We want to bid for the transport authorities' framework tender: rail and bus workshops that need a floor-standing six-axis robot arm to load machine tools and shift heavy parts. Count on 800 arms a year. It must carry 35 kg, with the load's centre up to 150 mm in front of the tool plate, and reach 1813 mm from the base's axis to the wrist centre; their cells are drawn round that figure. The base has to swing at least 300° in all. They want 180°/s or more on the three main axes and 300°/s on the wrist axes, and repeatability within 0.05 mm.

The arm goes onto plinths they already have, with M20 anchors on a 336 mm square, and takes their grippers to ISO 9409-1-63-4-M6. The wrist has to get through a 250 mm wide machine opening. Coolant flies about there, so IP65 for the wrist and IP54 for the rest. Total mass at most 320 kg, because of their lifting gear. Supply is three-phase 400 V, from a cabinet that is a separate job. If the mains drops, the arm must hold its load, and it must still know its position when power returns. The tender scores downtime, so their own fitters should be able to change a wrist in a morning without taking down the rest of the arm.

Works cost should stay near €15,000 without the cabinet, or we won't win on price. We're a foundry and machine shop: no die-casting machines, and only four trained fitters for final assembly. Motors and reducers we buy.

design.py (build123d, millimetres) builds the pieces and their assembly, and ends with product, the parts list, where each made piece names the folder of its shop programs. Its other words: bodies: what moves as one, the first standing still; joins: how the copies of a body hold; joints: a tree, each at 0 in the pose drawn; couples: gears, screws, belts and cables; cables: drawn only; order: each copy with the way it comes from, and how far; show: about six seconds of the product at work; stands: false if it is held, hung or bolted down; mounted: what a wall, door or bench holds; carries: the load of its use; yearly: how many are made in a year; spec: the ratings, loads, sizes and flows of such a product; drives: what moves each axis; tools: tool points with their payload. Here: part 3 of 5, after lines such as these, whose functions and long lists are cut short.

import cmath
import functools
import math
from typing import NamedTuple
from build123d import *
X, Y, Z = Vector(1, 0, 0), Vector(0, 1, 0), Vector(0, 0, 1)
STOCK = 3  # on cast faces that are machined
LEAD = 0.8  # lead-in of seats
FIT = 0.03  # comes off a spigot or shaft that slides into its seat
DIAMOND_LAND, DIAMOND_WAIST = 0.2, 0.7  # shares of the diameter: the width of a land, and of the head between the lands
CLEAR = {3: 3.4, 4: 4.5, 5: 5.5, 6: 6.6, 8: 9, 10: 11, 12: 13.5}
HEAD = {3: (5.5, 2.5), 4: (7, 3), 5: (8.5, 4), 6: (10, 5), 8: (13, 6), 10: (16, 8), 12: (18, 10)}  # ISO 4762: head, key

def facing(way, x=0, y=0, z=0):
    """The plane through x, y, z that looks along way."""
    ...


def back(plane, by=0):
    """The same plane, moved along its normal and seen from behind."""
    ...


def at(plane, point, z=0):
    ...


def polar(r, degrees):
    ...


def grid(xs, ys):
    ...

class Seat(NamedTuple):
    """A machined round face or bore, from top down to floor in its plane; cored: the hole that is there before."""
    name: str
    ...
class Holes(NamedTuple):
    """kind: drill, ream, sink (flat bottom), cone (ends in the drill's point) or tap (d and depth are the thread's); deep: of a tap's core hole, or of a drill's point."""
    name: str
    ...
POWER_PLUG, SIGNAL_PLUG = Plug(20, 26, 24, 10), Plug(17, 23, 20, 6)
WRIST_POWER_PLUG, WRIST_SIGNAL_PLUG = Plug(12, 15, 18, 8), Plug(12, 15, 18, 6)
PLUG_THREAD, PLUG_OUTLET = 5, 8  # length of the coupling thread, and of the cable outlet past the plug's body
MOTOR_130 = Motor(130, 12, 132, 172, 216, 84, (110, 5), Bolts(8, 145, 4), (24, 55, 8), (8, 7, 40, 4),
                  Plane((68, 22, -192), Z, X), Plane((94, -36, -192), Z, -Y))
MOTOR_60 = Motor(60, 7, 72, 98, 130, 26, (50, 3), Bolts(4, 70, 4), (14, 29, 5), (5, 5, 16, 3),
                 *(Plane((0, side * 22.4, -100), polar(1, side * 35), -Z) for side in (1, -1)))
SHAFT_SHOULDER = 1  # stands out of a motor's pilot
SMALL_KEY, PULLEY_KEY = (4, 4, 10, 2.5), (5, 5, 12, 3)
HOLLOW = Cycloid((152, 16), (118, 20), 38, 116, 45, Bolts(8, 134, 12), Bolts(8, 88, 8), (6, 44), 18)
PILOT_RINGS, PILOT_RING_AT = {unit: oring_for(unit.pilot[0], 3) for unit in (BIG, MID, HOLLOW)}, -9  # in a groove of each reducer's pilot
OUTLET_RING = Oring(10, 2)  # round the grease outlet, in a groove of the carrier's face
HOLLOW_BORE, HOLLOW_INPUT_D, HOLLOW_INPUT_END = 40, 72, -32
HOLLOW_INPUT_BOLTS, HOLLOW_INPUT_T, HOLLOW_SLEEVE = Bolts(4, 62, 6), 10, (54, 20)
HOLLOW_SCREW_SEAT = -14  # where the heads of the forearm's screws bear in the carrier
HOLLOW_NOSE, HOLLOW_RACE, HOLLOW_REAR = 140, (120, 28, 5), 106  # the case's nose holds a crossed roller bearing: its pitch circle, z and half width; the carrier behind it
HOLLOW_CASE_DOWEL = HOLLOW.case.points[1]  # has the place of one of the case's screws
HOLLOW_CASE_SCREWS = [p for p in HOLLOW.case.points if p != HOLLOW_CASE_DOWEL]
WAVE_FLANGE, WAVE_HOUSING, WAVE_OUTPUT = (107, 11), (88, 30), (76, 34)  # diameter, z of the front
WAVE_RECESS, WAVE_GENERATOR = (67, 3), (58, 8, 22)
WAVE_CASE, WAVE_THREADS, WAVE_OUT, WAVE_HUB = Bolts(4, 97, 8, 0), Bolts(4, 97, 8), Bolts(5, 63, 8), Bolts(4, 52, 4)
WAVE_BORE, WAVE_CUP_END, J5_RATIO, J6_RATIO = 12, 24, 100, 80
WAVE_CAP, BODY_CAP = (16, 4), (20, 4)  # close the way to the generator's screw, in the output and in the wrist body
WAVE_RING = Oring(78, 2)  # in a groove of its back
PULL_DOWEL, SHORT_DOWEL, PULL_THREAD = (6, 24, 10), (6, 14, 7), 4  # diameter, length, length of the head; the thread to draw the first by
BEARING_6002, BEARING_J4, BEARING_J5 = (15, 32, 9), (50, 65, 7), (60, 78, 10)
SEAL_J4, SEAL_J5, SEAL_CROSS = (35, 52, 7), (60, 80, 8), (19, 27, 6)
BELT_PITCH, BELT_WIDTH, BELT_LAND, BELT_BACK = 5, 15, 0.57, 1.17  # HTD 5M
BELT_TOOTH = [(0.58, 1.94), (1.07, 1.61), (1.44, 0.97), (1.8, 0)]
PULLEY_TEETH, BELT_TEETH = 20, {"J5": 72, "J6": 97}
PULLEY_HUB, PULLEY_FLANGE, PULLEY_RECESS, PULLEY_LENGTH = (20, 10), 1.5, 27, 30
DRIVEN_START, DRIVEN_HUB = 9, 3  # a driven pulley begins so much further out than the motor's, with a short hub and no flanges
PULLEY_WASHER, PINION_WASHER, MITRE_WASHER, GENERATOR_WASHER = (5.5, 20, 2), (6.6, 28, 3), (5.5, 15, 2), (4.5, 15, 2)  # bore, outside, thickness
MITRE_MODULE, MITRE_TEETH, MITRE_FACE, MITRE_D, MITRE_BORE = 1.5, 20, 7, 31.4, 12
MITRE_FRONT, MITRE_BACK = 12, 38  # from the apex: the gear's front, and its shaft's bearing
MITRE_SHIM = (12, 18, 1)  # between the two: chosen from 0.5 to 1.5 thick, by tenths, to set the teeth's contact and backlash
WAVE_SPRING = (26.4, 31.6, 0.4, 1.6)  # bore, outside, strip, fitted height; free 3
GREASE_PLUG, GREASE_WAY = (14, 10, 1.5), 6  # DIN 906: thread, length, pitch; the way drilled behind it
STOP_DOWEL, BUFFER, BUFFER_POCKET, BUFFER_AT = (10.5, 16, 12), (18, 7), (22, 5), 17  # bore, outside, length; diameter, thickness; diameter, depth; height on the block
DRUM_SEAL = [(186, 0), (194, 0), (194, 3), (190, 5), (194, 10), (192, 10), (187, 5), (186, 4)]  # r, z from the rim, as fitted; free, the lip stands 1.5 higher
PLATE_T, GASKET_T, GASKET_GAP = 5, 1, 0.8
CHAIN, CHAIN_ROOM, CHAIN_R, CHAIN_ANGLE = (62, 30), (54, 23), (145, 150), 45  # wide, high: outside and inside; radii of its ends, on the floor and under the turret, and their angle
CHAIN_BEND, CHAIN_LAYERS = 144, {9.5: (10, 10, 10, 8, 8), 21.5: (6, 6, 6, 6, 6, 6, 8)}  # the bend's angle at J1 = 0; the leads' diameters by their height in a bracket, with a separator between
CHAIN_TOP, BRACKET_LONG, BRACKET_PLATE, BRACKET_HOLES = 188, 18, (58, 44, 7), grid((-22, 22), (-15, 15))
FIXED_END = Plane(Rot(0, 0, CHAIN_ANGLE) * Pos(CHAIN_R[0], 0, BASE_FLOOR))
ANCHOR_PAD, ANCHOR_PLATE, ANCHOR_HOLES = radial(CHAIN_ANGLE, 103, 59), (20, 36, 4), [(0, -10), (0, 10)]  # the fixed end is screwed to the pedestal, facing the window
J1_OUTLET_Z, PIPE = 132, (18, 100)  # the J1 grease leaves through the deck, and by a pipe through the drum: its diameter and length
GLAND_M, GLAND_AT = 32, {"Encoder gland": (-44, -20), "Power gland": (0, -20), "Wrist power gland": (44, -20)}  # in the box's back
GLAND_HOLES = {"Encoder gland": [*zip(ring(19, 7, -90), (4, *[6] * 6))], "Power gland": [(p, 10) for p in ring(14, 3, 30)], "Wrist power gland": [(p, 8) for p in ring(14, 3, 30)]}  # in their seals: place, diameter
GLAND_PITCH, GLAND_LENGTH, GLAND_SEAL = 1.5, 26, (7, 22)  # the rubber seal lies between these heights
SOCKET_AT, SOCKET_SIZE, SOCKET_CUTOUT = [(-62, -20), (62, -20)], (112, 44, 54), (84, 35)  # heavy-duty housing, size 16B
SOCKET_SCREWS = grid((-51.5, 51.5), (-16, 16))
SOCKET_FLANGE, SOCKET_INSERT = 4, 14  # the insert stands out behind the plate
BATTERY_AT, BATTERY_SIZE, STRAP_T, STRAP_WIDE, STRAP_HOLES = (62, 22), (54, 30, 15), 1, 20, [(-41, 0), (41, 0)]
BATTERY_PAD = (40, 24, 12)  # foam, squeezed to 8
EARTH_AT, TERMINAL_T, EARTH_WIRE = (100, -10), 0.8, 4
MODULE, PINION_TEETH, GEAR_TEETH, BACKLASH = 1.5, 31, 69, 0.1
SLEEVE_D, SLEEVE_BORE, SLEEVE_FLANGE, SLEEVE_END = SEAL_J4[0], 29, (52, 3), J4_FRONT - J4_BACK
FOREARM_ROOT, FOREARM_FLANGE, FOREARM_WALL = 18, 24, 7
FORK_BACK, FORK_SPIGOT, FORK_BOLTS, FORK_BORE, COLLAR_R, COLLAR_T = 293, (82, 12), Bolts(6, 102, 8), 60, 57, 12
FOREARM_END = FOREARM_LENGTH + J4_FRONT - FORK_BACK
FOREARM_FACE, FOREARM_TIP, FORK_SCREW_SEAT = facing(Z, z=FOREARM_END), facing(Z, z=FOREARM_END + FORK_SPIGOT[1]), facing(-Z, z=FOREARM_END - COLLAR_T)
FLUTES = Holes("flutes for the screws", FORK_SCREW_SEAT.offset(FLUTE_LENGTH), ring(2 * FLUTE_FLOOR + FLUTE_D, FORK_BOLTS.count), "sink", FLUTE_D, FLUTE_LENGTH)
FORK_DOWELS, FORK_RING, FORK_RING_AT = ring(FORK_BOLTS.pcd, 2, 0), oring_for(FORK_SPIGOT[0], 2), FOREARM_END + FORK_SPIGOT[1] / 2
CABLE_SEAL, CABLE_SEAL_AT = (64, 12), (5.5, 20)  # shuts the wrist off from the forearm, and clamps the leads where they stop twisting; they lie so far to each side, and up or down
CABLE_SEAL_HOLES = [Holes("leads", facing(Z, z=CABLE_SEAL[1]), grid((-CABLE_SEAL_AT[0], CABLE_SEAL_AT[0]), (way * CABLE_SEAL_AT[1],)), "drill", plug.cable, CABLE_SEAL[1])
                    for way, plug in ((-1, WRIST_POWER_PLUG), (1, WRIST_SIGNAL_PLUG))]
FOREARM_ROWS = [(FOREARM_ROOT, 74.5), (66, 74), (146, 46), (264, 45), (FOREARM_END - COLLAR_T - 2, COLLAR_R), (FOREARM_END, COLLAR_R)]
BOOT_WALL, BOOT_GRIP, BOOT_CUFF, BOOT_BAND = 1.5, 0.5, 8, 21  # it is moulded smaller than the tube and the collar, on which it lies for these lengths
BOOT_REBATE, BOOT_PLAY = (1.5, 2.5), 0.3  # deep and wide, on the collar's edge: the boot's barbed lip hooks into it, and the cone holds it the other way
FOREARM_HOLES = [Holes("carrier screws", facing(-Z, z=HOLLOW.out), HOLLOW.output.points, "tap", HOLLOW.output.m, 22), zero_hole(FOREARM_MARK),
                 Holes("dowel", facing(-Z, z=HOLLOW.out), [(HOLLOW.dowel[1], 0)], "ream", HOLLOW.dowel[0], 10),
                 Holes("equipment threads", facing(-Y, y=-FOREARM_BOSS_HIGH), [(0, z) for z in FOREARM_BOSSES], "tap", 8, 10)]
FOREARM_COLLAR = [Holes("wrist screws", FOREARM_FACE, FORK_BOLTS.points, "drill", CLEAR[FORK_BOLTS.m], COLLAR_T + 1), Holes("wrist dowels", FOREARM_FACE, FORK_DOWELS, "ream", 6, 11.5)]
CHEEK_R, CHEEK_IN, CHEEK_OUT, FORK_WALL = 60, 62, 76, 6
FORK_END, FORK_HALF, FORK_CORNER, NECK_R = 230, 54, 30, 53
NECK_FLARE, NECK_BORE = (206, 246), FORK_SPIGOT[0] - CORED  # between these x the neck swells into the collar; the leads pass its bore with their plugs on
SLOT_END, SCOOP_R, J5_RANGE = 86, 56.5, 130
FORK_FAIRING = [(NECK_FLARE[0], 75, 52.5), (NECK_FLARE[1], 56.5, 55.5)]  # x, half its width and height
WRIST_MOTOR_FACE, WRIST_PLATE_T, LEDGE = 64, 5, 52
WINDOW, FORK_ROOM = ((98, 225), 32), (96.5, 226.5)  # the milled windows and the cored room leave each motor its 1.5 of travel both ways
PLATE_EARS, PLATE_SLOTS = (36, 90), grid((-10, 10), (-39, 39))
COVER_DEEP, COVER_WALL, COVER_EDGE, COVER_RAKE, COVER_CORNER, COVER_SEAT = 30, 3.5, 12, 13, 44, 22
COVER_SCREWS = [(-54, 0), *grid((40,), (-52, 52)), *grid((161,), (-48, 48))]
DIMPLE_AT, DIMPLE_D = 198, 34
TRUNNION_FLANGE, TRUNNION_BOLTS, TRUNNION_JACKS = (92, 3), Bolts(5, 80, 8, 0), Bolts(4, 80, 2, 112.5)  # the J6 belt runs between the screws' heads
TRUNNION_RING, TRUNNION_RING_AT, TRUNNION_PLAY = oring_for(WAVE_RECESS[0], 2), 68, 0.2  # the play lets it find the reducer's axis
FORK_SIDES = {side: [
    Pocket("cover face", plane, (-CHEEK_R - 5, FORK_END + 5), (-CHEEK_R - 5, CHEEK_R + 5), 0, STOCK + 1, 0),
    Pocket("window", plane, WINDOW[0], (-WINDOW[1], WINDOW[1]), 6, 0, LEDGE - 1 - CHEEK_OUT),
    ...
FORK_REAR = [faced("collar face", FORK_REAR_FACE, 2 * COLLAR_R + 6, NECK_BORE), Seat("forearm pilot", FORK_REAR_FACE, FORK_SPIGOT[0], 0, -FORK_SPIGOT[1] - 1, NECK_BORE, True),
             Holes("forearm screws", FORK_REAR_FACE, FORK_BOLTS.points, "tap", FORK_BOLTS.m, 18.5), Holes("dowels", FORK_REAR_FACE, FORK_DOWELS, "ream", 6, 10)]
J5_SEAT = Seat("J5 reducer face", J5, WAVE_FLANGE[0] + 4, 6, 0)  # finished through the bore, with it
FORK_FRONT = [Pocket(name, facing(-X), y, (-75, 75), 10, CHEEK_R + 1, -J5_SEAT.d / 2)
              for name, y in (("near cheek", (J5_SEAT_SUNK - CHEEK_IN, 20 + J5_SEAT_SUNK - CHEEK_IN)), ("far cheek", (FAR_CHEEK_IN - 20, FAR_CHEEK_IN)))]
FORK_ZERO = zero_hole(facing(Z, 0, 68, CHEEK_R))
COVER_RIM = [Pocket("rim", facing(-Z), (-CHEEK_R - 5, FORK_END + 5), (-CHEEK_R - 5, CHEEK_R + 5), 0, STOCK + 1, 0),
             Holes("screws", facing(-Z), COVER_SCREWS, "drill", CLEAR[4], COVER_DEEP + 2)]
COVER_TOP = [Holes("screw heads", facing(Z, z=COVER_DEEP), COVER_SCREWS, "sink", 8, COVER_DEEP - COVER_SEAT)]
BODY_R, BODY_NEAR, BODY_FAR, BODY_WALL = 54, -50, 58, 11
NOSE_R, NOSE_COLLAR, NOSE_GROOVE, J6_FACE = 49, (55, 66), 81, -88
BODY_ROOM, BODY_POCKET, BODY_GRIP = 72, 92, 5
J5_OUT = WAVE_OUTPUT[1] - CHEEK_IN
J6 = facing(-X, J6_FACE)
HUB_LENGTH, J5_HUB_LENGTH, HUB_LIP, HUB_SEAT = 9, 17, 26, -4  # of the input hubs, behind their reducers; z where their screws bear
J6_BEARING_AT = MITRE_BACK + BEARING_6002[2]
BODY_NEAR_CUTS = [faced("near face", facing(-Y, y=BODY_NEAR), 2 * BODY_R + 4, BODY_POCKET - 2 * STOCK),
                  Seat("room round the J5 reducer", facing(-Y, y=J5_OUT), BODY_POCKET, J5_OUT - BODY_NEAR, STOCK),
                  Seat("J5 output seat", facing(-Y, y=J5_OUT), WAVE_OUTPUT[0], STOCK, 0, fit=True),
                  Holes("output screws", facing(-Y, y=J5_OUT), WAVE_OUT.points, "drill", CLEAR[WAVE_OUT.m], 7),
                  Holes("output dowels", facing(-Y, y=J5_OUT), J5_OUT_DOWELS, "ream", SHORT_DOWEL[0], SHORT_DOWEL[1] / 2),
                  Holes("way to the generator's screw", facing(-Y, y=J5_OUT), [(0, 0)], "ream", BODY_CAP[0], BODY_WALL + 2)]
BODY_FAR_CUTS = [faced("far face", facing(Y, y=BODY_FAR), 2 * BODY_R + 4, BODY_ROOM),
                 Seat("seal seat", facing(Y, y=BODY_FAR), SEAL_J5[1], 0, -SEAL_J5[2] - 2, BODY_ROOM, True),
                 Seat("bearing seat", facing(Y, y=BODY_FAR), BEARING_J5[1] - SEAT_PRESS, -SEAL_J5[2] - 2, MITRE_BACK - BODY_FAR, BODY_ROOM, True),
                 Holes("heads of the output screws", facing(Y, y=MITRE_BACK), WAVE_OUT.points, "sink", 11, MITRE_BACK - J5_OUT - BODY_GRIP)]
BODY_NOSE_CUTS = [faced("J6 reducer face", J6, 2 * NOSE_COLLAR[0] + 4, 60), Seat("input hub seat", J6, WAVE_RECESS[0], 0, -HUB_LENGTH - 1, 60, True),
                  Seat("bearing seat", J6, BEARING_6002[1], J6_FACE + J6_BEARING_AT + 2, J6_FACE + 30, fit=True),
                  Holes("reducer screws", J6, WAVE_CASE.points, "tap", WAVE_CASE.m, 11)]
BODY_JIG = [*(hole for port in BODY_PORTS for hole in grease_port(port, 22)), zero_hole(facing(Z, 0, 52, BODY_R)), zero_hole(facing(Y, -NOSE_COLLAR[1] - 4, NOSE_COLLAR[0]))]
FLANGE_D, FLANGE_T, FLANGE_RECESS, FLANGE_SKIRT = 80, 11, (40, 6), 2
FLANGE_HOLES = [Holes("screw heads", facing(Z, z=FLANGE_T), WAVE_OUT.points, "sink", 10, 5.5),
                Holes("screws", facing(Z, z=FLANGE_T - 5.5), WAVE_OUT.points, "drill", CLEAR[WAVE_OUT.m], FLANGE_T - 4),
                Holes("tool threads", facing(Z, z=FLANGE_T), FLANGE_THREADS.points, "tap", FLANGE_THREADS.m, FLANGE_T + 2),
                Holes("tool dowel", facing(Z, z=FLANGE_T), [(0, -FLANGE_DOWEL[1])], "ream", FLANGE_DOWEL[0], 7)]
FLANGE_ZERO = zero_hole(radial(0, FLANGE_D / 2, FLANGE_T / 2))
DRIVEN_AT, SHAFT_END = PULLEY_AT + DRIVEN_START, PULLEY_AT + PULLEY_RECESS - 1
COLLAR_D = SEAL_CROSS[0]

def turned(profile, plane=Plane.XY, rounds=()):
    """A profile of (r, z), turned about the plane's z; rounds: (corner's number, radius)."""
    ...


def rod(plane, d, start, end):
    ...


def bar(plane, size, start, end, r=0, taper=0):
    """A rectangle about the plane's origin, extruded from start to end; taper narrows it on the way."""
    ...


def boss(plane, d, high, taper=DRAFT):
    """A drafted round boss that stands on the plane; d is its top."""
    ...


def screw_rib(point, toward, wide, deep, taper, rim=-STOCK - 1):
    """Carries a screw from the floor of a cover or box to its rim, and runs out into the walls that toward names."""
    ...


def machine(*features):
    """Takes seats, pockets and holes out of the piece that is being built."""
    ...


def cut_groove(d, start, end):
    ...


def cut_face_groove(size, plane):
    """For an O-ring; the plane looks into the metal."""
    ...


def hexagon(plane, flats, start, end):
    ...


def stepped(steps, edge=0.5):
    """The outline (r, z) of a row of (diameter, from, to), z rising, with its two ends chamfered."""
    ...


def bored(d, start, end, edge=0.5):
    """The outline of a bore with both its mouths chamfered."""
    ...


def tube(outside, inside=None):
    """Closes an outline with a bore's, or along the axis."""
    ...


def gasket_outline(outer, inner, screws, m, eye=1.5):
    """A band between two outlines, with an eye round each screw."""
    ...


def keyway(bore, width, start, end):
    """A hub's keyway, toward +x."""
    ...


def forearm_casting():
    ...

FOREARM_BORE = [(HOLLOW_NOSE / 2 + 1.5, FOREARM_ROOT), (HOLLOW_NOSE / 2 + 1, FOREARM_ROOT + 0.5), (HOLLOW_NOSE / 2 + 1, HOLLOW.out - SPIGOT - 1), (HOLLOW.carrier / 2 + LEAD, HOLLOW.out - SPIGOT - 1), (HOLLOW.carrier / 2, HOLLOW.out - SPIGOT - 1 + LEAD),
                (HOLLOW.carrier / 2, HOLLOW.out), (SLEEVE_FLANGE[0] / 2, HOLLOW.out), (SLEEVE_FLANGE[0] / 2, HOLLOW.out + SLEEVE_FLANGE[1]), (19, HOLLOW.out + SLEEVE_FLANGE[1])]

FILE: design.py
FOREARM_SPIGOT = [(FORK_SPIGOT[0] / 2 - FIT / 2 - LEAD, FOREARM_END + FORK_SPIGOT[1]), (FORK_SPIGOT[0] / 2 - FIT / 2, FOREARM_END + FORK_SPIGOT[1] - LEAD), (FORK_SPIGOT[0] / 2 - FIT / 2, FOREARM_END),
                  (COLLAR_R - BOOT_REBATE[0], FOREARM_END), (COLLAR_R - BOOT_REBATE[0], FOREARM_END - BOOT_REBATE[1]), (COLLAR_R + 2, FOREARM_END - BOOT_REBATE[1])]
FOREARM_MOUTH = Seat("cable seal seat", FOREARM_TIP, CABLE_SEAL[0], 0, -CABLE_SEAL[1], FORK_BORE, True)


def make_forearm():
    with BuildPart() as forearm:
        add(forearm_casting())
        add(turned([(0, 0), (90, 0), (90, FOREARM_ROOT), *FOREARM_BORE, (0, FOREARM_BORE[-1][1])]), mode=Mode.SUBTRACT)
        add(turned([(0, FOREARM_SPIGOT[0][1]), *FOREARM_SPIGOT, (FOREARM_SPIGOT[-1][0], FOREARM_END + 20), (0, FOREARM_END + 20)]), mode=Mode.SUBTRACT)
        cut_groove(*FORK_RING.groove(FORK_RING_AT))
        machine(FOREARM_MOUTH, FLUTES, *FOREARM_COLLAR, *FOREARM_HOLES)
    return forearm.part


def boot_side(out):
    """So far out from its inside; cuff and band are drafted."""
    z, r = FOREARM_ROWS[3]
    cuff, band = r - BOOT_GRIP + out, COLLAR_R - BOOT_GRIP + out
    return [(cuff, z - BOOT_CUFF - 2), (cuff + 0.1, z - 2), (band, FOREARM_END - BOOT_BAND), (band + 0.3, FOREARM_END - BOOT_PLAY)]


def make_neck_boot():
    """Keeps dirt and water out of the flutes. It is stretched onto the wrist's neck, and drawn back over the screws once they are tight."""
    with BuildPart() as boot:
        add(turned(tube(boot_side(BOOT_WALL), boot_side(0)), rounds=[(1, 20), (2, 10 + BOOT_WALL), (5, 10), (6, 20 + BOOT_WALL)]))
        (r, end), hook = boot_side(BOOT_WALL / 4)[-1], FOREARM_END - BOOT_REBATE[1]
        add(turned([(COLLAR_R - BOOT_REBATE[0], hook), (r, hook), (r, end), (r - BOOT_WALL / 2, end)]))
    return boot.part


# ================================================================ wrist
def cheek_outline(plane, inset=0, shorter=0, corner=FORK_CORNER):
    """The fork seen from its side: round about J5, narrowing a little toward its rounded back."""
    r, end, half = CHEEK_R - inset, FORK_END - inset - shorter, FORK_HALF - inset
    x, y = polar(r, 90 - math.degrees(math.atan2(CHEEK_R - FORK_HALF, FORK_END)))
    with BuildSketch(plane) as outline:
        with BuildLine():
            FilletPolyline((x, y), (end, half), (end, -half), (x, -y), radius=corner - inset)
            ThreePointArc((x, y), (-r, 0), (x, -y))
        make_face()
    return outline.sketch


def fork_room():
    """The motors' room, its two windows and the way to the forearm."""
    top, (front, rear), neck = FORK_HALF - FORK_WALL + 1, FORK_ROOM, NECK_R - FORK_WALL
    with BuildPart() as room:
        with BuildSketch(Plane.XZ):
            with BuildLine():
                FilletPolyline((front, -22), (front, 22), (120, top), (206, top - 1), (rear, 24), (rear, -24), (206, 1 - top), (120, -top), radius=5, close=True)
            make_face()
        extrude(amount=LEDGE - 0.5, both=True)
        for side in (-1, 1):
            add(bar(facing(side * Y, sum(WINDOW[0]) / 2), (WINDOW[0][1] - WINDOW[0][0] - 2 * STOCK, 2 * (WINDOW[1] - STOCK)), LEDGE - 4, CHEEK_OUT + STOCK + 1, 6))
        add(turned([(0, 200), (neck, 200), (neck, NECK_FLARE[1] + 10), (NECK_BORE / 2, FORK_BACK - 20), (NECK_BORE / 2, FORK_BACK + STOCK + 1), (0, FORK_BACK + STOCK + 1)], facing(X), [(2, 10), (3, 10)]))
        add(boss(facing(Z, DIMPLE_AT, 0, -top - 2), DIMPLE_D + 4, 9, 20), mode=Mode.SUBTRACT)
    return room.part


@functools.cache
def fork_solid():
    with BuildPart() as fork:
        extrude(cheek_outline(Plane.XZ), CHEEK_OUT + STOCK, both=True)
        add(turned([(0, NECK_FLARE[0]), (NECK_R, NECK_FLARE[0]), (COLLAR_R, NECK_FLARE[1] - 2), (COLLAR_R, FORK_BACK + STOCK), (0, FORK_BACK + STOCK)], facing(X)))
        add(Solid.make_loft([Wire([Edge.make_ellipse(wide, high, facing(X, x))]) for x, wide, high in FORK_FAIRING], ruled=True))
        for way in (Z, -Z):  # the slot opens from the parting, and is scooped for the wrist body's nose
            add(bar(facing(way, SLOT_END - 100), (204, 2 * (CHEEK_IN - STOCK)), 70, 0, 10, 1), mode=Mode.SUBTRACT)
            along = Vector(-math.cos(math.radians(J5_RANGE)), 0, way.Z * math.sin(math.radians(J5_RANGE)))
            add(rod(Plane((0, 0, 0), Y, along), 2 * SCOOP_R, 0, 200), mode=Mode.SUBTRACT)
        add(boss(facing(Z, DIMPLE_AT, 0, -FORK_HALF - 3), DIMPLE_D - 4, 8, 15), mode=Mode.SUBTRACT)
    return fork.part


@functools.cache
def fork_casting():
    return fork_solid() - fork_room()


def make_wrist_fork():
    with BuildPart() as fork:
        add(fork_casting())
        machine(*FORK_SIDES[-1], *FORK_SIDES[1], *FORK_REAR, *FORK_FRONT, J5_SEAT, FORK_ZERO)
    return fork.part


def cover_body(wall=0):
    with BuildPart() as body:
        loft([cheek_outline(Plane.XY.offset(-STOCK), wall), cheek_outline(Plane.XY.offset(COVER_DEEP - wall), wall + 1, COVER_RAKE, COVER_CORNER)], ruled=True)
        fillet(body.faces().sort_by(Axis.Z)[-1].edges(), COVER_EDGE - wall)
    return body.part


@functools.cache
def cover_casting():
    with BuildPart() as room:
        add(cover_body(COVER_WALL))
        add([screw_rib((x, y), (-(y == 0), (y > 0) - (y < 0)), 12.5, COVER_DEEP, 2) for x, y in COVER_SCREWS], mode=Mode.SUBTRACT)
    return cover_body() - room.part


def make_side_cover():
    with BuildPart() as cover:
        add(cover_casting())
        machine(*COVER_RIM, *COVER_TOP)
    return cover.part


def cover_gasket_outline():
    return gasket_outline(cheek_outline(Plane.XY), cheek_outline(Plane.XY, 5), COVER_SCREWS, 4)


def make_cover_gasket():
    outline = cover_gasket_outline()
    with BuildPart() as gasket:
        extrude(outline, GASKET_T)
    return gasket.part


WRIST_PLATE_THREADS = Holes("motor screws", facing(Z, z=WRIST_PLATE_T), MOTOR_60.bolts.points, "tap", MOTOR_60.bolts.m, WRIST_PLATE_T + 2)


def wrist_plate_outline():
    """The slots tension the belt."""
    with BuildSketch() as outline:
        RectangleRounded(MOTOR_60.frame + 1, MOTOR_60.frame + 2, 6)
        RectangleRounded(*PLATE_EARS, 6)
        Circle(MOTOR_60.pilot[0] / 2 + 0.1, mode=Mode.SUBTRACT)
        with Locations(*PLATE_SLOTS):
            SlotCenterToCenter(3, CLEAR[4], mode=Mode.SUBTRACT)
    return outline.sketch


def make_wrist_motor_plate():
    with BuildPart() as plate:
        extrude(wrist_plate_outline(), WRIST_PLATE_T)
        machine(WRIST_PLATE_THREADS)
    return plate.part


def body_rooms():
    """The wrist body's three cored rooms: round the J5 reducer, round the mitre gears, and behind the J6 reducer."""
    return [rod(facing(Y), BODY_POCKET - 2 * STOCK, BODY_NEAR - STOCK - 1, J5_OUT - 2 * STOCK), rod(facing(Y), BODY_ROOM, J5_OUT + BODY_WALL, BODY_FAR + STOCK + 1),
            turned([(0, STOCK + 1), (30, STOCK + 1), (30, -20), (22, J6_FACE + J6_BEARING_AT + 2), (0, J6_FACE + J6_BEARING_AT + 2)], J6)]


@functools.cache
def body_solid():
    with BuildPart() as body:
        add(rod(facing(Y), 2 * BODY_R, BODY_NEAR - STOCK, BODY_FAR + STOCK))
        r, start = NOSE_COLLAR
        groove = [(r, NOSE_GROOVE - 2), (r - 1.5, NOSE_GROOVE), (r, NOSE_GROOVE + 2)]
        add(turned([(0, 0), (NOSE_R, 0), (NOSE_R, start - 8), (r, start), *groove, (r, STOCK - J6_FACE), (0, STOCK - J6_FACE)], facing(-X), [(2, 6), (3, 4)]))
    return body.part


@functools.cache
def body_casting():
    return body_solid() - body_rooms()


def make_wrist_body():
    with BuildPart() as body:
        add(body_casting())
        machine(*BODY_NEAR_CUTS, *BODY_FAR_CUTS, *BODY_NOSE_CUTS, *BODY_JIG)
    return body.part


# Turned pieces of the wrist. Hubs and input shafts lie along their reducer's z, trunnion and cross shaft along the fork's y
BEARING_BACK = WAVE_RECESS[1] - BEARING_6002[2]
J5_BEARING_BACK = BEARING_BACK - BEARING_6002[2]  # a second bearing takes the J5 belt's pull


class Hub(NamedTuple):
    outline: list
    bore: list
    holes: list


def input_hub(length, lip):
    """Its bearings lie between its lip and the reducer's back."""
    seat, front = BEARING_6002[1] / 2, WAVE_RECESS[1]
    return Hub(stepped([(WAVE_RECESS[0] - FIT, -length, front)], LEAD), [(HUB_LIP / 2, -length), (HUB_LIP / 2, lip), (seat, lip), (seat, front - 0.5), (seat + 0.5, front)],
               [Holes("screw heads", facing(-Z, z=-length), WAVE_HUB.points, "sink", 8, length + HUB_SEAT), Holes("screws", facing(-Z, z=HUB_SEAT), WAVE_HUB.points, "drill", CLEAR[4], 9)])


INPUT_HUB, J5_HUB = input_hub(HUB_LENGTH, BEARING_BACK), input_hub(J5_HUB_LENGTH, J5_BEARING_BACK)
TRUNNION_END, TRUNNION_JOURNAL = CHEEK_OUT + TRUNNION_FLANGE[1], BEARING_J5[0] - FIT  # it slides into its bearing, which is the floating one of J5
TRUNNION = stepped([(TRUNNION_JOURNAL, MITRE_BACK, CHEEK_IN), (WAVE_RECESS[0] - TRUNNION_PLAY, CHEEK_IN, CHEEK_OUT), (TRUNNION_FLANGE[0], CHEEK_OUT, TRUNNION_END)], LEAD)
# The cross shaft is located by its inner bearing, against which the gear thrusts; the outer one slides in its seat, and a wave spring preloads the two
OUTER_BEARING_AT, CROSS_SEAL_AT, CROSS_LIP = DRIVEN_AT - BEARING_6002[2], 58, 24
WAVE_SPRING_AT = OUTER_BEARING_AT - WAVE_SPRING[3]
TRUNNION_BORE = [(BEARING_6002[1] / 2 + 0.5, MITRE_BACK), (BEARING_6002[1] / 2, MITRE_BACK + 0.5), (BEARING_6002[1] / 2, J6_BEARING_AT), (CROSS_LIP / 2, J6_BEARING_AT), (CROSS_LIP / 2, CROSS_SEAL_AT),
                 (SEAL_CROSS[1] / 2, CROSS_SEAL_AT), (SEAL_CROSS[1] / 2, WAVE_SPRING_AT - 0.3), (SEAL_CROSS[1] / 2 + 0.3, WAVE_SPRING_AT),
                 (BEARING_6002[1] / 2, WAVE_SPRING_AT), (BEARING_6002[1] / 2, TRUNNION_END - 0.5), (BEARING_6002[1] / 2 + 0.5, TRUNNION_END)]
TRUNNION_HOLES = [Holes("screws", facing(Z, z=TRUNNION_END), TRUNNION_BOLTS.points, "drill", CLEAR[TRUNNION_BOLTS.m], TRUNNION_FLANGE[1] + 2),
                  Holes("jacking threads", facing(Z, z=TRUNNION_END), TRUNNION_JACKS.points, "tap", TRUNNION_JACKS.m, TRUNNION_FLANGE[1] + 2)]
FLANGE = stepped([(FLANGE_D, -FLANGE_SKIRT, FLANGE_T)])
FLANGE_BORE = [(WAVE_OUTPUT[0] / 2 + 0.4, -FLANGE_SKIRT), (WAVE_OUTPUT[0] / 2, 0.4 - FLANGE_SKIRT), (WAVE_OUTPUT[0] / 2, 0), (0, 0), (0, FLANGE_T - FLANGE_RECESS[1]),
               (FLANGE_RECESS[0] / 2, FLANGE_T - FLANGE_RECESS[1]), (FLANGE_RECESS[0] / 2, FLANGE_T - 0.5), (FLANGE_RECESS[0] / 2 + 0.5, FLANGE_T)]


class Shaft(NamedTuple):
    outline: list
    keys: list  # the key, its shaft's diameter, z of its middle
    threads: list  # in its ends
    groove: tuple = ()  # for a circlip: diameter, from, to


def end_thread(z, way, m):
    return Holes("end screw", facing(way * Z, z=z), [(0, 0)], "tap", m, 2.4 * m)


PULLEY_SEAT, MITRE_SEAT, GENERATOR_SEAT = MOTOR_60.shaft[0] - FIT, MITRE_BORE - FIT, WAVE_BORE - FIT
MITRE_END, GENERATOR_END = MITRE_FRONT + 1, WAVE_GENERATOR[2] - 1
MITRE_STEP, PULLEY_STEP = MITRE_BACK + 0.5, DRIVEN_AT - 0.5  # the bearings' inner rings stand proud of these, so that shim and pulley clamp them
GENERATOR_KEY, GENERATOR_THREAD, PULLEY_KEY_AT = (SMALL_KEY, WAVE_BORE, 14.5), end_thread(GENERATOR_END, 1, 4)._replace(depth=11), (DRIVEN_AT + SHAFT_END) / 2
J5_SHAFT = Shaft(stepped([(PULLEY_SEAT, CHEEK_IN - SHAFT_END, CHEEK_IN - PULLEY_STEP), (BEARING_6002[0], CHEEK_IN - PULLEY_STEP, WAVE_RECESS[1]), (COLLAR_D, WAVE_RECESS[1], WAVE_GENERATOR[1]), (GENERATOR_SEAT, WAVE_GENERATOR[1], GENERATOR_END)]),
                 [(PULLEY_KEY, MOTOR_60.shaft[0], CHEEK_IN - PULLEY_KEY_AT), GENERATOR_KEY], [end_thread(CHEEK_IN - SHAFT_END, -1, 5), GENERATOR_THREAD])
J6_SHAFT = Shaft(stepped([(MITRE_SEAT, J6_FACE + MITRE_END, J6_FACE + MITRE_STEP), (BEARING_6002[0], J6_FACE + MITRE_STEP, J6_FACE + J6_BEARING_AT), (COLLAR_D, J6_FACE + J6_BEARING_AT, BEARING_BACK),
                          (BEARING_6002[0], BEARING_BACK, WAVE_GENERATOR[1]), (GENERATOR_SEAT, WAVE_GENERATOR[1], GENERATOR_END)]),
                 [(SMALL_KEY, MITRE_BORE, J6_FACE + 30), GENERATOR_KEY], [end_thread(J6_FACE + MITRE_END, -1, 5), GENERATOR_THREAD], (14.3, WAVE_RECESS[1], WAVE_RECESS[1] + 1.1))
CROSS_SHAFT = Shaft([*stepped([(MITRE_SEAT, MITRE_END, MITRE_STEP), (BEARING_6002[0], MITRE_STEP, J6_BEARING_AT)])[:-2], (BEARING_6002[0] / 2, J6_BEARING_AT),  # the collar has a lead-in for the seal's lip
                     *stepped([(COLLAR_D, J6_BEARING_AT, OUTER_BEARING_AT), (BEARING_6002[0], OUTER_BEARING_AT, PULLEY_STEP), (PULLEY_SEAT, PULLEY_STEP, SHAFT_END)], LEAD)],
                    [(SMALL_KEY, MITRE_BORE, 30), (PULLEY_KEY, MOTOR_60.shaft[0], PULLEY_KEY_AT)], [end_thread(MITRE_END, -1, 5), end_thread(SHAFT_END, 1, 5)])


def key_place(key, d, z):
    """Where a key lies on a shaft along z: on the floor of its keyway, toward +x."""
    return Plane((d / 2 - key[3], 0, z), Z, X)


def key_solid(key, place=Plane.XY, high=None):
    with BuildPart() as piece:
        with BuildSketch(place):
            SlotOverall(key[2], key[0])
        extrude(amount=high or key[1])
    return piece.part


def keyed_shaft(shaft):
    with BuildPart() as piece:
        add(turned(tube(shaft.outline)))
        add([key_solid(key, key_place(key, d, z), key[3] + 0.2) for key, d, z in shaft.keys], mode=Mode.SUBTRACT)
        if shaft.groove:
            cut_groove(*shaft.groove)
        machine(*shaft.threads)
    return piece.part


def make_j5_input_shaft():
    return keyed_shaft(J5_SHAFT)


def make_j6_input_shaft():
    return keyed_shaft(J6_SHAFT)


def make_cross_shaft():
    return keyed_shaft(CROSS_SHAFT)


def drilled_hub(size):
    with BuildPart() as hub:
        add(turned(tube(size.outline, size.bore)))
        machine(*size.holes)
    return hub.part


def make_input_hub():
    return drilled_hub(INPUT_HUB)


def make_j5_bearing_hub():
    return drilled_hub(J5_HUB)


def make_trunnion():
    with BuildPart() as trunnion:
        add(turned(tube(TRUNNION, TRUNNION_BORE)))
        cut_groove(*TRUNNION_RING.groove(TRUNNION_RING_AT))
        machine(*TRUNNION_HOLES)
    return trunnion.part


def make_tool_flange():
    with BuildPart() as flange:
        add(turned(tube(FLANGE, FLANGE_BORE)))
        machine(*FLANGE_HOLES, FLANGE_ZERO)
    return flange.part


# ================================================================ bought pieces
@functools.cache
def make_screw(m, length):
    head, key = HEAD[m]
    tip = min(0.6, 0.1 * m)
    with BuildPart() as screw:
        add(turned([(0, -length), (m / 2 - tip, -length), (m / 2, tip - length), (m / 2, 0), (head / 2, 0), (head / 2, 0.9 * m), (head / 2 - 0.09 * m, m), (0, m)]))
        add(hexagon(Plane.XY, key, 0.45 * m, m), mode=Mode.SUBTRACT)
    return screw.part


def make_button_screw(m=5, length=12, head=(9.5, 2.75), key=3):
    with BuildPart() as screw:
        add(turned([(0, -length), (m / 2 - 0.5, -length), (m / 2, 0.5 - length), (m / 2, 0), (head[0] / 2, 0), (head[0] / 2, head[1]), (0, head[1])], rounds=[(5, 2.3)]))
        add(hexagon(Plane.XY, key, 1, head[1]), mode=Mode.SUBTRACT)
    return screw.part


def make_countersunk_screw(m=4, length=12, head=8.96, key=2.5):
    with BuildPart() as screw:
        add(turned([(0, -length), (m / 2 - 0.4, -length), (m / 2, 0.4 - length), (m / 2, (m - head) / 2), (head / 2, 0), (0, 0)]))
        add(hexagon(Plane.XY, key, -1.5, 0), mode=Mode.SUBTRACT)
    return screw.part


def make_set_screw(m, length, key=4):
    with BuildPart() as screw:
        add(turned(tube(stepped([(m, -length, 0)], 0.6))))
        add(hexagon(Plane.XY, key, -0.6 * m, 0), mode=Mode.SUBTRACT)
    return screw.part


def make_dowel(d, length, head):
    """A diamond pin: its head stands on z = 0, with the lands toward y."""
    land, waist = DIAMOND_LAND * d / 2, DIAMOND_WAIST * d / 2
    reach = math.sqrt((d - FIT) ** 2 / 4 - land ** 2)
    with BuildPart() as dowel:
        add(turned(tube(stepped([(d - FIT, head - length, head)], d / 10))))
        with BuildSketch():
            Polygon((waist, 0), (land, reach), (land, d), (d, d), (d, -d), (land, -d), (land, -reach), align=None)
            mirror(about=Plane.YZ)
        extrude(amount=head, dir=Z, mode=Mode.SUBTRACT)
    return dowel.part


def make_pull_dowel():
    _, length, head = PULL_DOWEL
    with BuildPart() as dowel:
        add(make_dowel(*PULL_DOWEL))
        machine(Holes("thread", facing(-Z, z=head - length), [(0, 0)], "cone", PULL_THREAD, 1.5 * PULL_THREAD))
    return dowel.part


def make_wave_spring():
    """Three waves, at its fitted height."""
    bore, outside, strip, high = WAVE_SPRING
    rims = [Edge.make_spline([(*polar(d / 2, a), (high - strip) * (1 + polar(1, 3 * a)[0]) / 2) for a in range(0, 360, 10)], periodic=True) for d in (bore, outside)]
    with BuildPart() as spring:
        extrude(Face.make_surface_from_curves(*rims), strip, dir=Z)
    return spring.part


def make_hollow_dowel():
    bore, outside, length = STOP_DOWEL
    return turned(tube(stepped([(outside, 0, length)], LEAD), bored(bore, 0, length)))


def make_washer(bore, outside, thick):
    return turned([(bore / 2, 0), (outside / 2, 0), (outside / 2, thick), (bore / 2, thick)])


def make_key(key):
    return key_solid(key)


def make_circlip(groove=14.3, wide=2.2, lug=3.6, gap=3.3):
    with BuildPart() as clip:
        with BuildSketch():
            with Locations((0, 0.2 * wide)):
                Circle(groove / 2 + 0.8 * wide)
            with Locations((0, -groove / 2)):
                Rectangle(3 * gap, 2 * lug)
            Circle(groove / 2 + lug, mode=Mode.INTERSECT)
            Circle(groove / 2, mode=Mode.SUBTRACT)
            with Locations((0, -groove / 2)):
                Rectangle(gap, groove, mode=Mode.SUBTRACT)
            with Locations((-gap, -groove / 2 - 1), (gap, -groove / 2 - 1)):
                Circle(0.85, mode=Mode.SUBTRACT)
        extrude(amount=1)
    return clip.part


def make_bearing_ring(size, outer):
    bore, outside, wide = size
    split, middle = bore / 2 + 0.16 * (outside - bore), wide / 2
    race = [(split, 0), (split, middle - wide / 4), (split - wide / 8, middle), (split, middle + wide / 4), (split, wide)]
    if outer:
        return turned(tube(stepped([(outside, 0, wide)], 0.3), [(r + 0.05, z) for r, z in race]))
    return turned(tube(race, bored(bore, 0, wide, 0.3)))


def make_seal(size):
    """Its air side lies on z = 0."""
    shaft, outside, w = size
    r, h = shaft / 2, (outside - shaft) / 2
    case = [(0.93, 0), (1, 0.1), (1, 0.9), (0.93, 1), (0.76, 1), (0.72, 0.95), (0.72, 0.28)]
    lip = [(0.3, 0.28), (0.25, 0.42), (0.4, 0.62), (0.36, 0.88), (0.3, 0.95), (0.23, 0.95), (0, 0.72), (0.2, 0.28), (0.22, 0)]
    return turned([*((r + a * h, b * w) for a, b in case), *((r + a * w, b * w) for a, b in lip)])


def make_oring(size):
    """Drawn free."""
    with BuildPart() as oring:
        Torus((size.bore + size.cord) / 2, size.cord / 2)
    return oring.part


def make_cable_seal():
    """Drawn free: its seat squeezes it by 14 % of its rim, and so shuts it on the leads."""
    d, long = CABLE_SEAL
    with BuildPart() as insert:
        add(turned(tube(stepped([(d + 3, 0, long)], 2))))
        machine(*CABLE_SEAL_HOLES)
    return insert.part


def make_grease_plug():
    d, length, pitch = GREASE_PLUG
    with BuildPart() as plug:
        add(turned(tube(stepped([(d, -length, 0)], 0.6 * pitch))))
        add(hexagon(Plane.XY, 7, -5, 0), mode=Mode.SUBTRACT)
    return plug.part


def make_grease_pipe():
    """Its thread points to -z; a grease plug closes its other end."""
    (d, thread, pitch), (outside, length) = GREASE_PLUG, PIPE
    with BuildPart() as pipe:
        add(turned(tube(stepped([(d, -thread, 2), (outside, 2, length)], 0.6 * pitch), [(GREASE_WAY / 2, -thread), (GREASE_WAY / 2, length - thread - 3), (d / 2, length - thread - 3), (d / 2, length)])))
        add(rod(Plane.XY, outside + 1, 55, 75) - hexagon(Plane.XY, outside - 1, 55, 75), mode=Mode.SUBTRACT)
    return pipe.part


def make_drum_seal():
    """Drawn as fitted, with its lip on the turret's track."""
    return turned(DRUM_SEAL)


def make_cap(d, thick):
    return turned(tube(stepped([(d, -thick, 0)])))


# Servo motors
def motor_outline(motor, plane):
    """A square whose corners are cut back, for the screws and their driver."""
    inside = motor.bolts.points[0][0] - HEAD[motor.bolts.m][0] / 2 - 1.2
    with BuildSketch(plane) as outline:
        Rectangle(motor.frame, motor.frame)
        with GridLocations(2 * inside + 40, 2 * inside + 40, 2, 2):
            RectangleRounded(40, 40, motor.bolts.m - 1, mode=Mode.SUBTRACT)
        chamfer([v for v in outline.vertices() if abs(max(abs(v.X), abs(v.Y)) - motor.frame / 2) < 0.01], motor.frame / 40)
    return outline.sketch


def rotor_room(motor):
    """Diameters of a rotor's tail, drum and collar."""
    return 0.6 * motor.shaft[0], motor.frame / 2, motor.shaft[0] + 4

def add_sockets(motor, plugs, on_brake):
    for mouth, plug in zip((motor.power, motor.signal), plugs):
        if (mouth.origin.Z > -motor.brake - 3) == on_brake:
            add(rod(mouth, plug.d, -12, 0))
            add(rod(mouth, plug.thread, -PLUG_THREAD - 1, 0), mode=Mode.SUBTRACT)


def motor_plugs(motor):
    return (WRIST_POWER_PLUG, WRIST_SIGNAL_PLUG) if motor is MOTOR_60 else (POWER_PLUG, SIGNAL_PLUG)


def make_stator(motor):
    _, drum, collar = rotor_room(motor)
    with BuildPart() as stator:
        add(bar(Plane.XY, (motor.frame, motor.frame), -motor.flange, 0, motor.frame / 12 + 1))
        extrude(motor_outline(motor, Plane.XY.offset(-motor.stator)), motor.stator - motor.flange)
        add(turned(tube(stepped([(motor.pilot[0] - FIT, -1, motor.pilot[1])], LEAD))))
        add(turned(tube(stepped([(drum + 1, -motor.stator - 1, -motor.flange - 8), (collar + 0.1, -motor.flange - 8, 9)]))), mode=Mode.SUBTRACT)
        machine(Holes("screws", Plane.XY, motor.bolts.points, "drill", CLEAR[motor.bolts.m], motor.flange))
    return stator.part


def make_brake(motor):
    with BuildPart() as brake:
        extrude(motor_outline(motor, Plane.XY.offset(-motor.brake)), motor.brake - motor.stator - 1)
        add(rod(Plane.XY, motor.frame - 4, -motor.stator - 2, -motor.stator))
        add([bar(facing(Z, *p), (0.3 * motor.frame,) * 2, -motor.stator - motor.frame / 8, -motor.stator) for p in grid((-motor.frame / 2, motor.frame / 2), (-0.45 * motor.frame, 0.45 * motor.frame))], mode=Mode.SUBTRACT)
        add(rod(Plane.XY, rotor_room(motor)[0] + 0.1, -motor.length, 0), mode=Mode.SUBTRACT)
        add_sockets(motor, motor_plugs(motor), True)
    return brake.part


def make_encoder(motor):
    with BuildPart() as encoder:
        add(bar(Plane.XY, (motor.cap, motor.cap), -motor.length, -motor.brake, motor.cap / 4.5))
        fillet(encoder.faces().sort_by(Axis.Z)[0].edges(), motor.cap / 16)
        if motor is MOTOR_130:  # the terminal housing
            add(bar(facing(Z, 48, 4), (30, 84), -motor.length + 6, -motor.brake, 6))
            add(bar(facing(Z, 76, -13), (60, 34), -motor.length + 12, -motor.brake - 8, 10))
        add([rod(at(Plane.XY, p), HEAD[motor.bolts.m][0] + 2.4, -motor.length, 0) for p in motor.bolts.points], mode=Mode.SUBTRACT)
        add(rod(Plane.XY, rotor_room(motor)[0] + 1, -motor.brake - 11, 0), mode=Mode.SUBTRACT)
        add_sockets(motor, motor_plugs(motor), False)
    return encoder.part


def motor_key_at(motor):
    return motor.shaft[1] - 3 - motor.key[2] / 2


def make_rotor(motor):
    (tail, drum, collar), (d, length, m) = rotor_room(motor), motor.shaft
    shoulder = motor.pilot[1] + SHAFT_SHOULDER
    return keyed_shaft(Shaft(stepped([(tail, -motor.brake - 10, 1 - motor.stator), (drum, 1 - motor.stator, -motor.flange - 9), (collar, -motor.flange - 9, shoulder), (d - FIT, shoulder, length)]),
                             [(motor.key, d, motor_key_at(motor))], [end_thread(length, 1, m)]))


def plug_outlet(plug):
    """Where the lead leaves an angled plug, toward +x."""
    return Vector(plug.d / 2 + PLUG_OUTLET, 0, plug.high - plug.d / 2)


def make_plug(plug):
    out = plug_outlet(plug)
    with BuildPart() as body:
        add(turned([(0, -PLUG_THREAD), (plug.thread / 2, -PLUG_THREAD), (plug.thread / 2, 0), (plug.d / 2, 0), (plug.d / 2, plug.high), (0, plug.high)], rounds=[(4, plug.d / 5)]))
        add(rod(facing(X, z=out.Z), 0.7 * plug.d, 0, out.X))
    return body.part


# Cycloidal reducers
def cycloid_track(unit, play=0):
    """Where carrier and case meet: the discs lie between two main bearings, or behind a crossed roller bearing, which hold them along the axis."""
    r, end = unit.carrier / 2 + play, unit.flange[1]
    if unit is not HOLLOW:
        return [(r, 0), (r + 3, 3), (r + 3, end - 3), (r, end)]
    pitch, middle, half = HOLLOW_RACE
    return [(HOLLOW_REAR / 2 + play, end + 4 - play), (r, end + 4 - play), (r, middle - half), (pitch / 2 + half / 2 + play, middle), (r, middle + half)]


def make_cycloid_case(unit):
    (d, thick), (pilot, behind), groove = unit.flange, unit.pilot, PILOT_RINGS[unit].groove(PILOT_RING_AT)
    outside = stepped([(pilot - FIT, -behind, groove[1]), groove, (pilot - FIT, groove[2], 0), (d, 0, thick), (HOLLOW_NOSE if unit is HOLLOW else pilot, thick, unit.front)], LEAD)
    track = cycloid_track(unit, 0.03)
    with BuildPart() as case:
        add(turned(tube(outside, [(track[0][0], -behind), *track, (track[-1][0], unit.front)])))
        if unit is HOLLOW:
            machine(Holes("threads", facing(Z, z=thick), HOLLOW_CASE_SCREWS, "drill", unit.case.m, thick), Holes("dowel", facing(Z, z=12), [HOLLOW_CASE_DOWEL], "ream", unit.dowel[0], 12))
        else:
            machine(Holes("screws", facing(Z, z=thick), unit.case.points, "drill", CLEAR[unit.case.m], thick))
    return case.part


def input_gear_steps(unit, motor):
    shaft_end = motor.shaft[1] - unit.motor_gap
    return [(unit.seal[0], motor.pilot[1] + SHAFT_SHOULDER - unit.motor_gap, shaft_end + 5), (unit.pinion, shaft_end + 5, shaft_end + unit.draw - 1.75 * motor.shaft[2])]


def make_input_gear(unit, motor):
    steps, (d, length, m) = input_gear_steps(unit, motor), motor.shaft
    start, floor, end = steps[0][1], length + 1 - unit.motor_gap, steps[1][2]
    with BuildPart() as gear:
        add(turned(tube(stepped(steps, LEAD), [(d / 2 + 0.5, start), (d / 2, start + 0.5), (d / 2, floor), (CLEAR[m] / 2, floor), (CLEAR[m] / 2, end)])))
        add(keyway(d, motor.key[0], start, floor), mode=Mode.SUBTRACT)
    return gear.part


def make_cycloid_carrier(unit, motor=None):
    rear, face = -unit.rear, facing(Z, z=unit.out)
    with BuildPart() as carrier:
        track = cycloid_track(unit, -FIT / 2)
        outside = stepped([(2 * track[0][0], rear, 0), (2 * track[-1][0], 0, unit.out)], LEAD)
        add(turned(tube([*outside[:2], *track, *outside[-2:]])))
        machine(Holes("dowel", face, [(unit.dowel[1], 0)], "ream", unit.dowel[0], 2 * unit.dowel[0]))
        if motor:
            (socket, _, step), (shank, _, end) = input_gear_steps(unit, motor)
            add(turned(tube(stepped([(socket + 2, -unit.motor_gap, step + 1), (shank + 2, step + 1, end + motor.shaft[2] + 2)]))), mode=Mode.SUBTRACT)
            machine(Holes("output threads", face, unit.output.points, "drill", unit.output.m, 2 * unit.output.m))
            outlet = at(face, polar(unit.outlet[0], -unit.outlet[1]))
            machine(Holes("grease outlet", outlet, [(0, 0)], "drill", GREASE_WAY, unit.out - rear))
            cut_face_groove(OUTLET_RING, back(outlet))
        else:
            add(turned(tube(stepped([(HOLLOW_SLEEVE[0] + 0.2, rear - 1, HOLLOW_SLEEVE[1] + 1), (SLEEVE_D + 1, HOLLOW_SLEEVE[1] + 1, unit.out + 1)]))), mode=Mode.SUBTRACT)
            machine(Holes("screws", face, unit.output.points, "drill", CLEAR[unit.output.m], unit.out - rear),
                    Holes("their heads", back(face, rear - unit.out), unit.output.points, "sink", 14, HOLLOW_SCREW_SEAT - rear))
    return carrier.part


def make_hollow_input():
    front = HOLLOW_INPUT_END + HOLLOW_INPUT_T
    with BuildPart() as sleeve:
        add(turned(tube(stepped([(HOLLOW_INPUT_D - FIT, HOLLOW_INPUT_END, front), (HOLLOW_SLEEVE[0], front, HOLLOW_SLEEVE[1])]), [(HOLLOW_BORE / 2, HOLLOW_INPUT_END), (HOLLOW_BORE / 2, HOLLOW_SLEEVE[1])])))
        machine(Holes("gear threads", facing(Z, z=front), HOLLOW_INPUT_BOLTS.points, "drill", HOLLOW_INPUT_BOLTS.m, HOLLOW_INPUT_T))
    return sleeve.part


# Strain wave reducers
def wave_track(play):
    """The race of the crossed roller bearing."""
    r, middle = WAVE_OUTPUT[0] / 2 + play, (WAVE_CUP_END + WAVE_HOUSING[1]) / 2
    return [(r, middle - 2), (r + 2, middle), (r, middle + 2)]


def make_wave_case(dowels=()):
    (flange, thick), (housing, front), (recess, deep), cup = WAVE_FLANGE, WAVE_HOUSING, WAVE_RECESS, WAVE_GENERATOR[0] / 2 + 2.5
    inside = [(recess / 2, 0), (recess / 2, deep), (HUB_LIP / 2, deep), (HUB_LIP / 2, thick), (cup, thick), (cup, WAVE_CUP_END), (WAVE_OUTPUT[0] / 2 + 0.03, WAVE_CUP_END), *wave_track(0.03), (WAVE_OUTPUT[0] / 2 + 0.03, front)]
    with BuildPart() as case:
        add(turned(tube(stepped([(flange, 0, thick), (housing, thick, front)]), inside)))
        cut_face_groove(WAVE_RING, Plane.XY)
        top = facing(Z, z=thick)
        machine(Holes("screws", top, WAVE_CASE.points, "drill", CLEAR[WAVE_CASE.m], thick), Holes("threads", top, WAVE_THREADS.points, "drill", WAVE_THREADS.m, thick),
                Holes("hub threads", facing(-Z, z=deep), WAVE_HUB.points, "drill", WAVE_HUB.m, 7))
        if dowels:
            machine(Holes("dowels", top, dowels, "ream", PULL_DOWEL[0], thick))
    return case.part


def make_wave_output(dowels=()):
    cam, lip = WAVE_GENERATOR[0], WAVE_FLANGE[1] + 1
    with BuildPart() as output:
        outside = stepped([(cam + 4, lip, WAVE_CUP_END), (WAVE_OUTPUT[0] - FIT, WAVE_CUP_END, WAVE_OUTPUT[1])])
        add(turned(tube([*outside[:-2], *wave_track(-FIT / 2), *outside[-2:]])))
        add([rod(Plane.XY, cam + 1, 0, WAVE_GENERATOR[2] + 1), rod(Plane.XY, WAVE_CAP[0], 0, WAVE_OUTPUT[1])], mode=Mode.SUBTRACT)
        machine(Holes("output threads", facing(Z, z=WAVE_OUTPUT[1]), WAVE_OUT.points, "drill", WAVE_OUT.m, 9))
        if dowels:
            machine(Holes("dowels", facing(Z, z=WAVE_OUTPUT[1]), dowels, "ream", SHORT_DOWEL[0], SHORT_DOWEL[1] / 2 + 1))
    return output.part


def make_wave_generator():
    cam, start, end = WAVE_GENERATOR
    with BuildPart() as generator:
        add(turned(tube(stepped([(HUB_LIP - 2, start, WAVE_FLANGE[1] + 1), (cam, WAVE_FLANGE[1] + 1, end)]), bored(WAVE_BORE, start, end))))
        add(keyway(WAVE_BORE, SMALL_KEY[0], start, end), mode=Mode.SUBTRACT)
    return generator.part


def make_mitre_gear():
    """Straight bevel teeth about z, the apex at the origin, a tooth and the keyway on +x."""
    pitch_r, half_turn = MITRE_MODULE * MITRE_TEETH / 2, math.pi / 4
    cone, base = pitch_r * math.sqrt(2), math.asin(math.sin(half_turn) * math.cos(math.radians(20)))
    tip, root = half_turn + math.atan(MITRE_MODULE / cone), half_turn - math.atan(1.25 * MITRE_MODULE / cone)

    def unwound(angle):
        angle = max(angle, base)
        return math.acos(min(math.cos(angle) / math.cos(base), 1)) / math.sin(base) - math.acos(min(math.tan(base) / math.tan(angle), 1))

    def section(z):
        flank = [(z * math.tan(a), math.degrees((math.pi * MITRE_MODULE - 2 * BACKLASH) / (4 * pitch_r) + unwound(half_turn) - unwound(a))) for a in (root, base, half_turn, (half_turn + tip) / 2, tip)]
        tooth = [*((r, -a) for r, a in flank), *flank[::-1]]
        return Wire.make_polygon([(*polar(r, a + k * 360 / MITRE_TEETH), z) for k in range(MITRE_TEETH) for r, a in tooth])

    def on_cone(distance, depth):
        return (distance - depth) / math.sqrt(2), (distance + depth) / math.sqrt(2)
    toe, heel, end = cone - MITRE_FACE, on_cone(cone, 2.6), MITRE_BACK - MITRE_SHIM[2]
    with BuildPart() as gear:
        add(Solid.make_loft([section(MITRE_FRONT - 3), section(heel[1])], ruled=True))
        add(turned([(0, MITRE_FRONT), on_cone(toe, MITRE_FRONT * math.sqrt(2) - toe), on_cone(toe, -2), (MITRE_D / 2, MITRE_FRONT), (MITRE_D / 2, cone * math.sqrt(2) - MITRE_D / 2), heel, (0, heel[1])]), mode=Mode.INTERSECT)
        add(rod(Plane.XY, COLLAR_D + 1, heel[1] - 1, end))
        add([turned(tube(bored(MITRE_BORE, MITRE_FRONT, end))), keyway(MITRE_BORE, SMALL_KEY[0], 0, end)], mode=Mode.SUBTRACT)
    return gear.part


# Belt drives, HTD 5M
def pitch_radius(teeth):
    return teeth * BELT_PITCH / (2 * math.pi)


def make_pulley(flanged):
    tip, bore = pitch_radius(PULLEY_TEETH) - BELT_LAND, MOTOR_60.shaft[0]
    low, start, end = (0, PULLEY_HUB[1] + PULLEY_FLANGE, PULLEY_LENGTH - PULLEY_FLANGE) if flanged else (DRIVEN_START, DRIVEN_START + DRIVEN_HUB, PULLEY_LENGTH)
    with BuildSketch() as groove:
        Polygon((0.3, 1.63), (-2.16, 1.53), (-2.16, -1.53), (0.3, -1.63), align=None)
        fillet(groove.vertices().sort_by(Axis.X)[:2], 1.48)
    with BuildPart() as pulley:
        add(rod(Plane.XY, PULLEY_HUB[0], low, start))
        if flanged:
            add([rod(Plane.XY, 2 * tip + 5, z - PULLEY_FLANGE, z) for z in (start, PULLEY_LENGTH)])
        with BuildSketch(Plane.XY.offset(start)):
            Circle(tip)
            with PolarLocations(tip, PULLEY_TEETH):
                add(groove.sketch, mode=Mode.SUBTRACT)
        extrude(amount=end - start)
        add([turned(tube(bored(bore, low, PULLEY_LENGTH))), keyway(bore, MOTOR_60.key[0], low, PULLEY_LENGTH), rod(Plane.XY, PULLEY_WASHER[1] + 1, PULLEY_RECESS, PULLEY_LENGTH)], mode=Mode.SUBTRACT)
    return pulley.part


def make_belt(teeth):
    """Round the driven pulley at the origin and the motor's on +x; a tooth lies on -x."""
    r, loop, run = pitch_radius(PULLEY_TEETH), teeth * BELT_PITCH, (teeth - PULLEY_TEETH) * BELT_PITCH / 2
    first = r * math.pi / 2

    def point(s, out):
        side, s = (1, s % loop) if s % loop <= loop / 2 else (-1, -s % loop)
        along = min(max(s - first, 0), run)
        turn = math.pi - (s - along) / r
        return along + (r + out) * math.cos(turn), side * (r + out) * math.sin(turn)
    tooth = [*((-u, h) for u, h in BELT_TOOTH[::-1]), *BELT_TOOTH]
    top = [point(s, BELT_BACK) for s in (first, first + run)]
    with BuildPart() as belt:
        with BuildSketch(Plane.XY.offset(-BELT_WIDTH / 2)):
            with BuildLine():
                for side in (1, -1):
                    Line(*((x, side * y) for x, y in top))
                for (x, y), end in zip(top, (0, loop / 2)):
                    ThreePointArc((x, y), point(end, BELT_BACK), (x, -y))
            make_face()
            Polygon(*[point(k * BELT_PITCH + u, -BELT_LAND - h) for k in range(teeth) for u, h in tooth][::-1], align=None, mode=Mode.SUBTRACT)
        extrude(amount=BELT_WIDTH)
    return belt.part


# Electrics
def make_socket():
    length, wide, high = SOCKET_SIZE
    with BuildPart() as socket:
        add(bar(Plane.XY, (length, wide), 0, SOCKET_FLANGE, 3))
        add(bar(Plane.XY, (length - 20, wide - 2), SOCKET_FLANGE, high - 12, 5))
        add(bar(Plane.XY, (SOCKET_CUTOUT[0] - 4, SOCKET_CUTOUT[1] - 3), -SOCKET_INSERT, high - 4, 2))
        add([bar(facing(Z, side * (length / 2 - 13)), (5, wide - 16), high - 14, high, 2) for side in (1, -1)])  # the locking levers
        machine(Holes("screws", facing(Z, z=SOCKET_FLANGE), SOCKET_SCREWS, "drill", CLEAR[4], SOCKET_FLANGE),
                Holes("contacts", facing(Z, z=high - 4), grid(range(-28, 29, 8), (-7, 7)), "drill", 3, 9))
    return socket.part


def make_socket_gasket():
    with BuildPart() as gasket:
        with BuildSketch():
            RectangleRounded(*SOCKET_SIZE[:2], 3)
            RectangleRounded(*SOCKET_CUTOUT, 2, mode=Mode.SUBTRACT)
            with Locations(*SOCKET_SCREWS):
                Circle(CLEAR[4] / 2, mode=Mode.SUBTRACT)
        extrude(amount=GASKET_T)
    return gasket.part


def make_battery_pad():
    return bar(Plane.XY, BATTERY_PAD[:2], 0, BATTERY_PAD[2], 2)


def make_battery():
    with BuildPart() as pack:
        add(bar(facing(X, z=BATTERY_SIZE[2] / 2), BATTERY_SIZE[1:], -BATTERY_SIZE[0] / 2, BATTERY_SIZE[0] / 2, 6))
    return pack.part


def make_earth_terminal():
    with BuildPart() as terminal:
        add([rod(Plane.XY, 8.5, 0, TERMINAL_T), bar(facing(Z, 0, -7), (4, 10), 0, TERMINAL_T), rod(facing(-Y, z=2.5), 4.6, 8, 18)])
        add(rod(Plane.XY, 4.3, 0, TERMINAL_T), mode=Mode.SUBTRACT)
    return terminal.part


def make_grommet(d, panel, holes):
    with BuildPart() as grommet:
        add(turned(tube(stepped([(d + 4, -panel - 2, -panel), (d, -panel, 0), (d + 6, 0, 2)], 1))))
        add([rod(at(Plane.XY, p), lead, -panel - 2, 2) for p, lead in holes], mode=Mode.SUBTRACT)
    return grommet.part


def make_gland():
    with BuildPart() as gland:
        add([hexagon(Plane.XY, GLAND_M + 4, 0, 5), hexagon(Plane.XY, GLAND_M + 4, 8, GLAND_LENGTH - 6)])
        add(turned([(0, -8), (GLAND_M / 2, -8), (GLAND_M / 2, GLAND_LENGTH), (0, GLAND_LENGTH)], rounds=[(2, 2)]))
        add([rod(Plane.XY, GLAND_M - 7, -8, GLAND_LENGTH), rod(Plane.XY, GLAND_M - 4, *GLAND_SEAL)], mode=Mode.SUBTRACT)
    return gland.part


def make_gland_seal(name):
    with BuildPart() as insert:
        add(rod(Plane.XY, GLAND_M - 4, *GLAND_SEAL))
        add([rod(at(Plane.XY, p), d, *GLAND_SEAL) for p, d in GLAND_HOLES[name]], mode=Mode.SUBTRACT)
    return insert.part


def chain_lanes():
    """Each lead's diameter, and its place in a bracket: across it and above its foot."""
    return [(d, sum(row[:k]) + (d - sum(row)) / 2 + k - (len(row) - 1) / 2, high) for high, row in CHAIN_LAYERS.items() for k, d in enumerate(row)]


def chain_clamp():
    """The chain runs along y."""
    return bar(Plane.XY, (CHAIN[0], BRACKET_LONG), 0, CHAIN[1], 2) - [rod(facing(Y, x, 0, high), d, -BRACKET_LONG, BRACKET_LONG) for d, x, high in chain_lanes()]


def make_chain_bracket():
    with BuildPart() as bracket:
        add([chain_clamp(), bar(Plane.XY, BRACKET_PLATE[:2], -BRACKET_PLATE[2], 0, 4)])
        machine(Holes("threads", Plane.XY, BRACKET_HOLES, "drill", 4, BRACKET_PLATE[2]))
    return bracket.part


def make_chain_anchor():
    pad, thick = Plane(FIXED_END.location.inverse() * ANCHOR_PAD.location), ANCHOR_PLATE[2]
    with BuildPart() as anchor:
        add([chain_clamp(), bar(pad, ANCHOR_PLATE[:2], 0, thick, 3), bar(at(pad, (pad.origin.Z - CHAIN[1] + 6, 0)), (20, BRACKET_LONG - 4), 0, thick)])
        add(bar(at(pad, (pad.origin.Z - CHAIN[1] + 8, 0)), (16, BRACKET_LONG - 4), 0, -pad.origin.X - CHAIN[0] / 2))
        machine(Holes("screws", pad.offset(thick), ANCHOR_HOLES, "drill", CLEAR[5], thick))
    return anchor.part
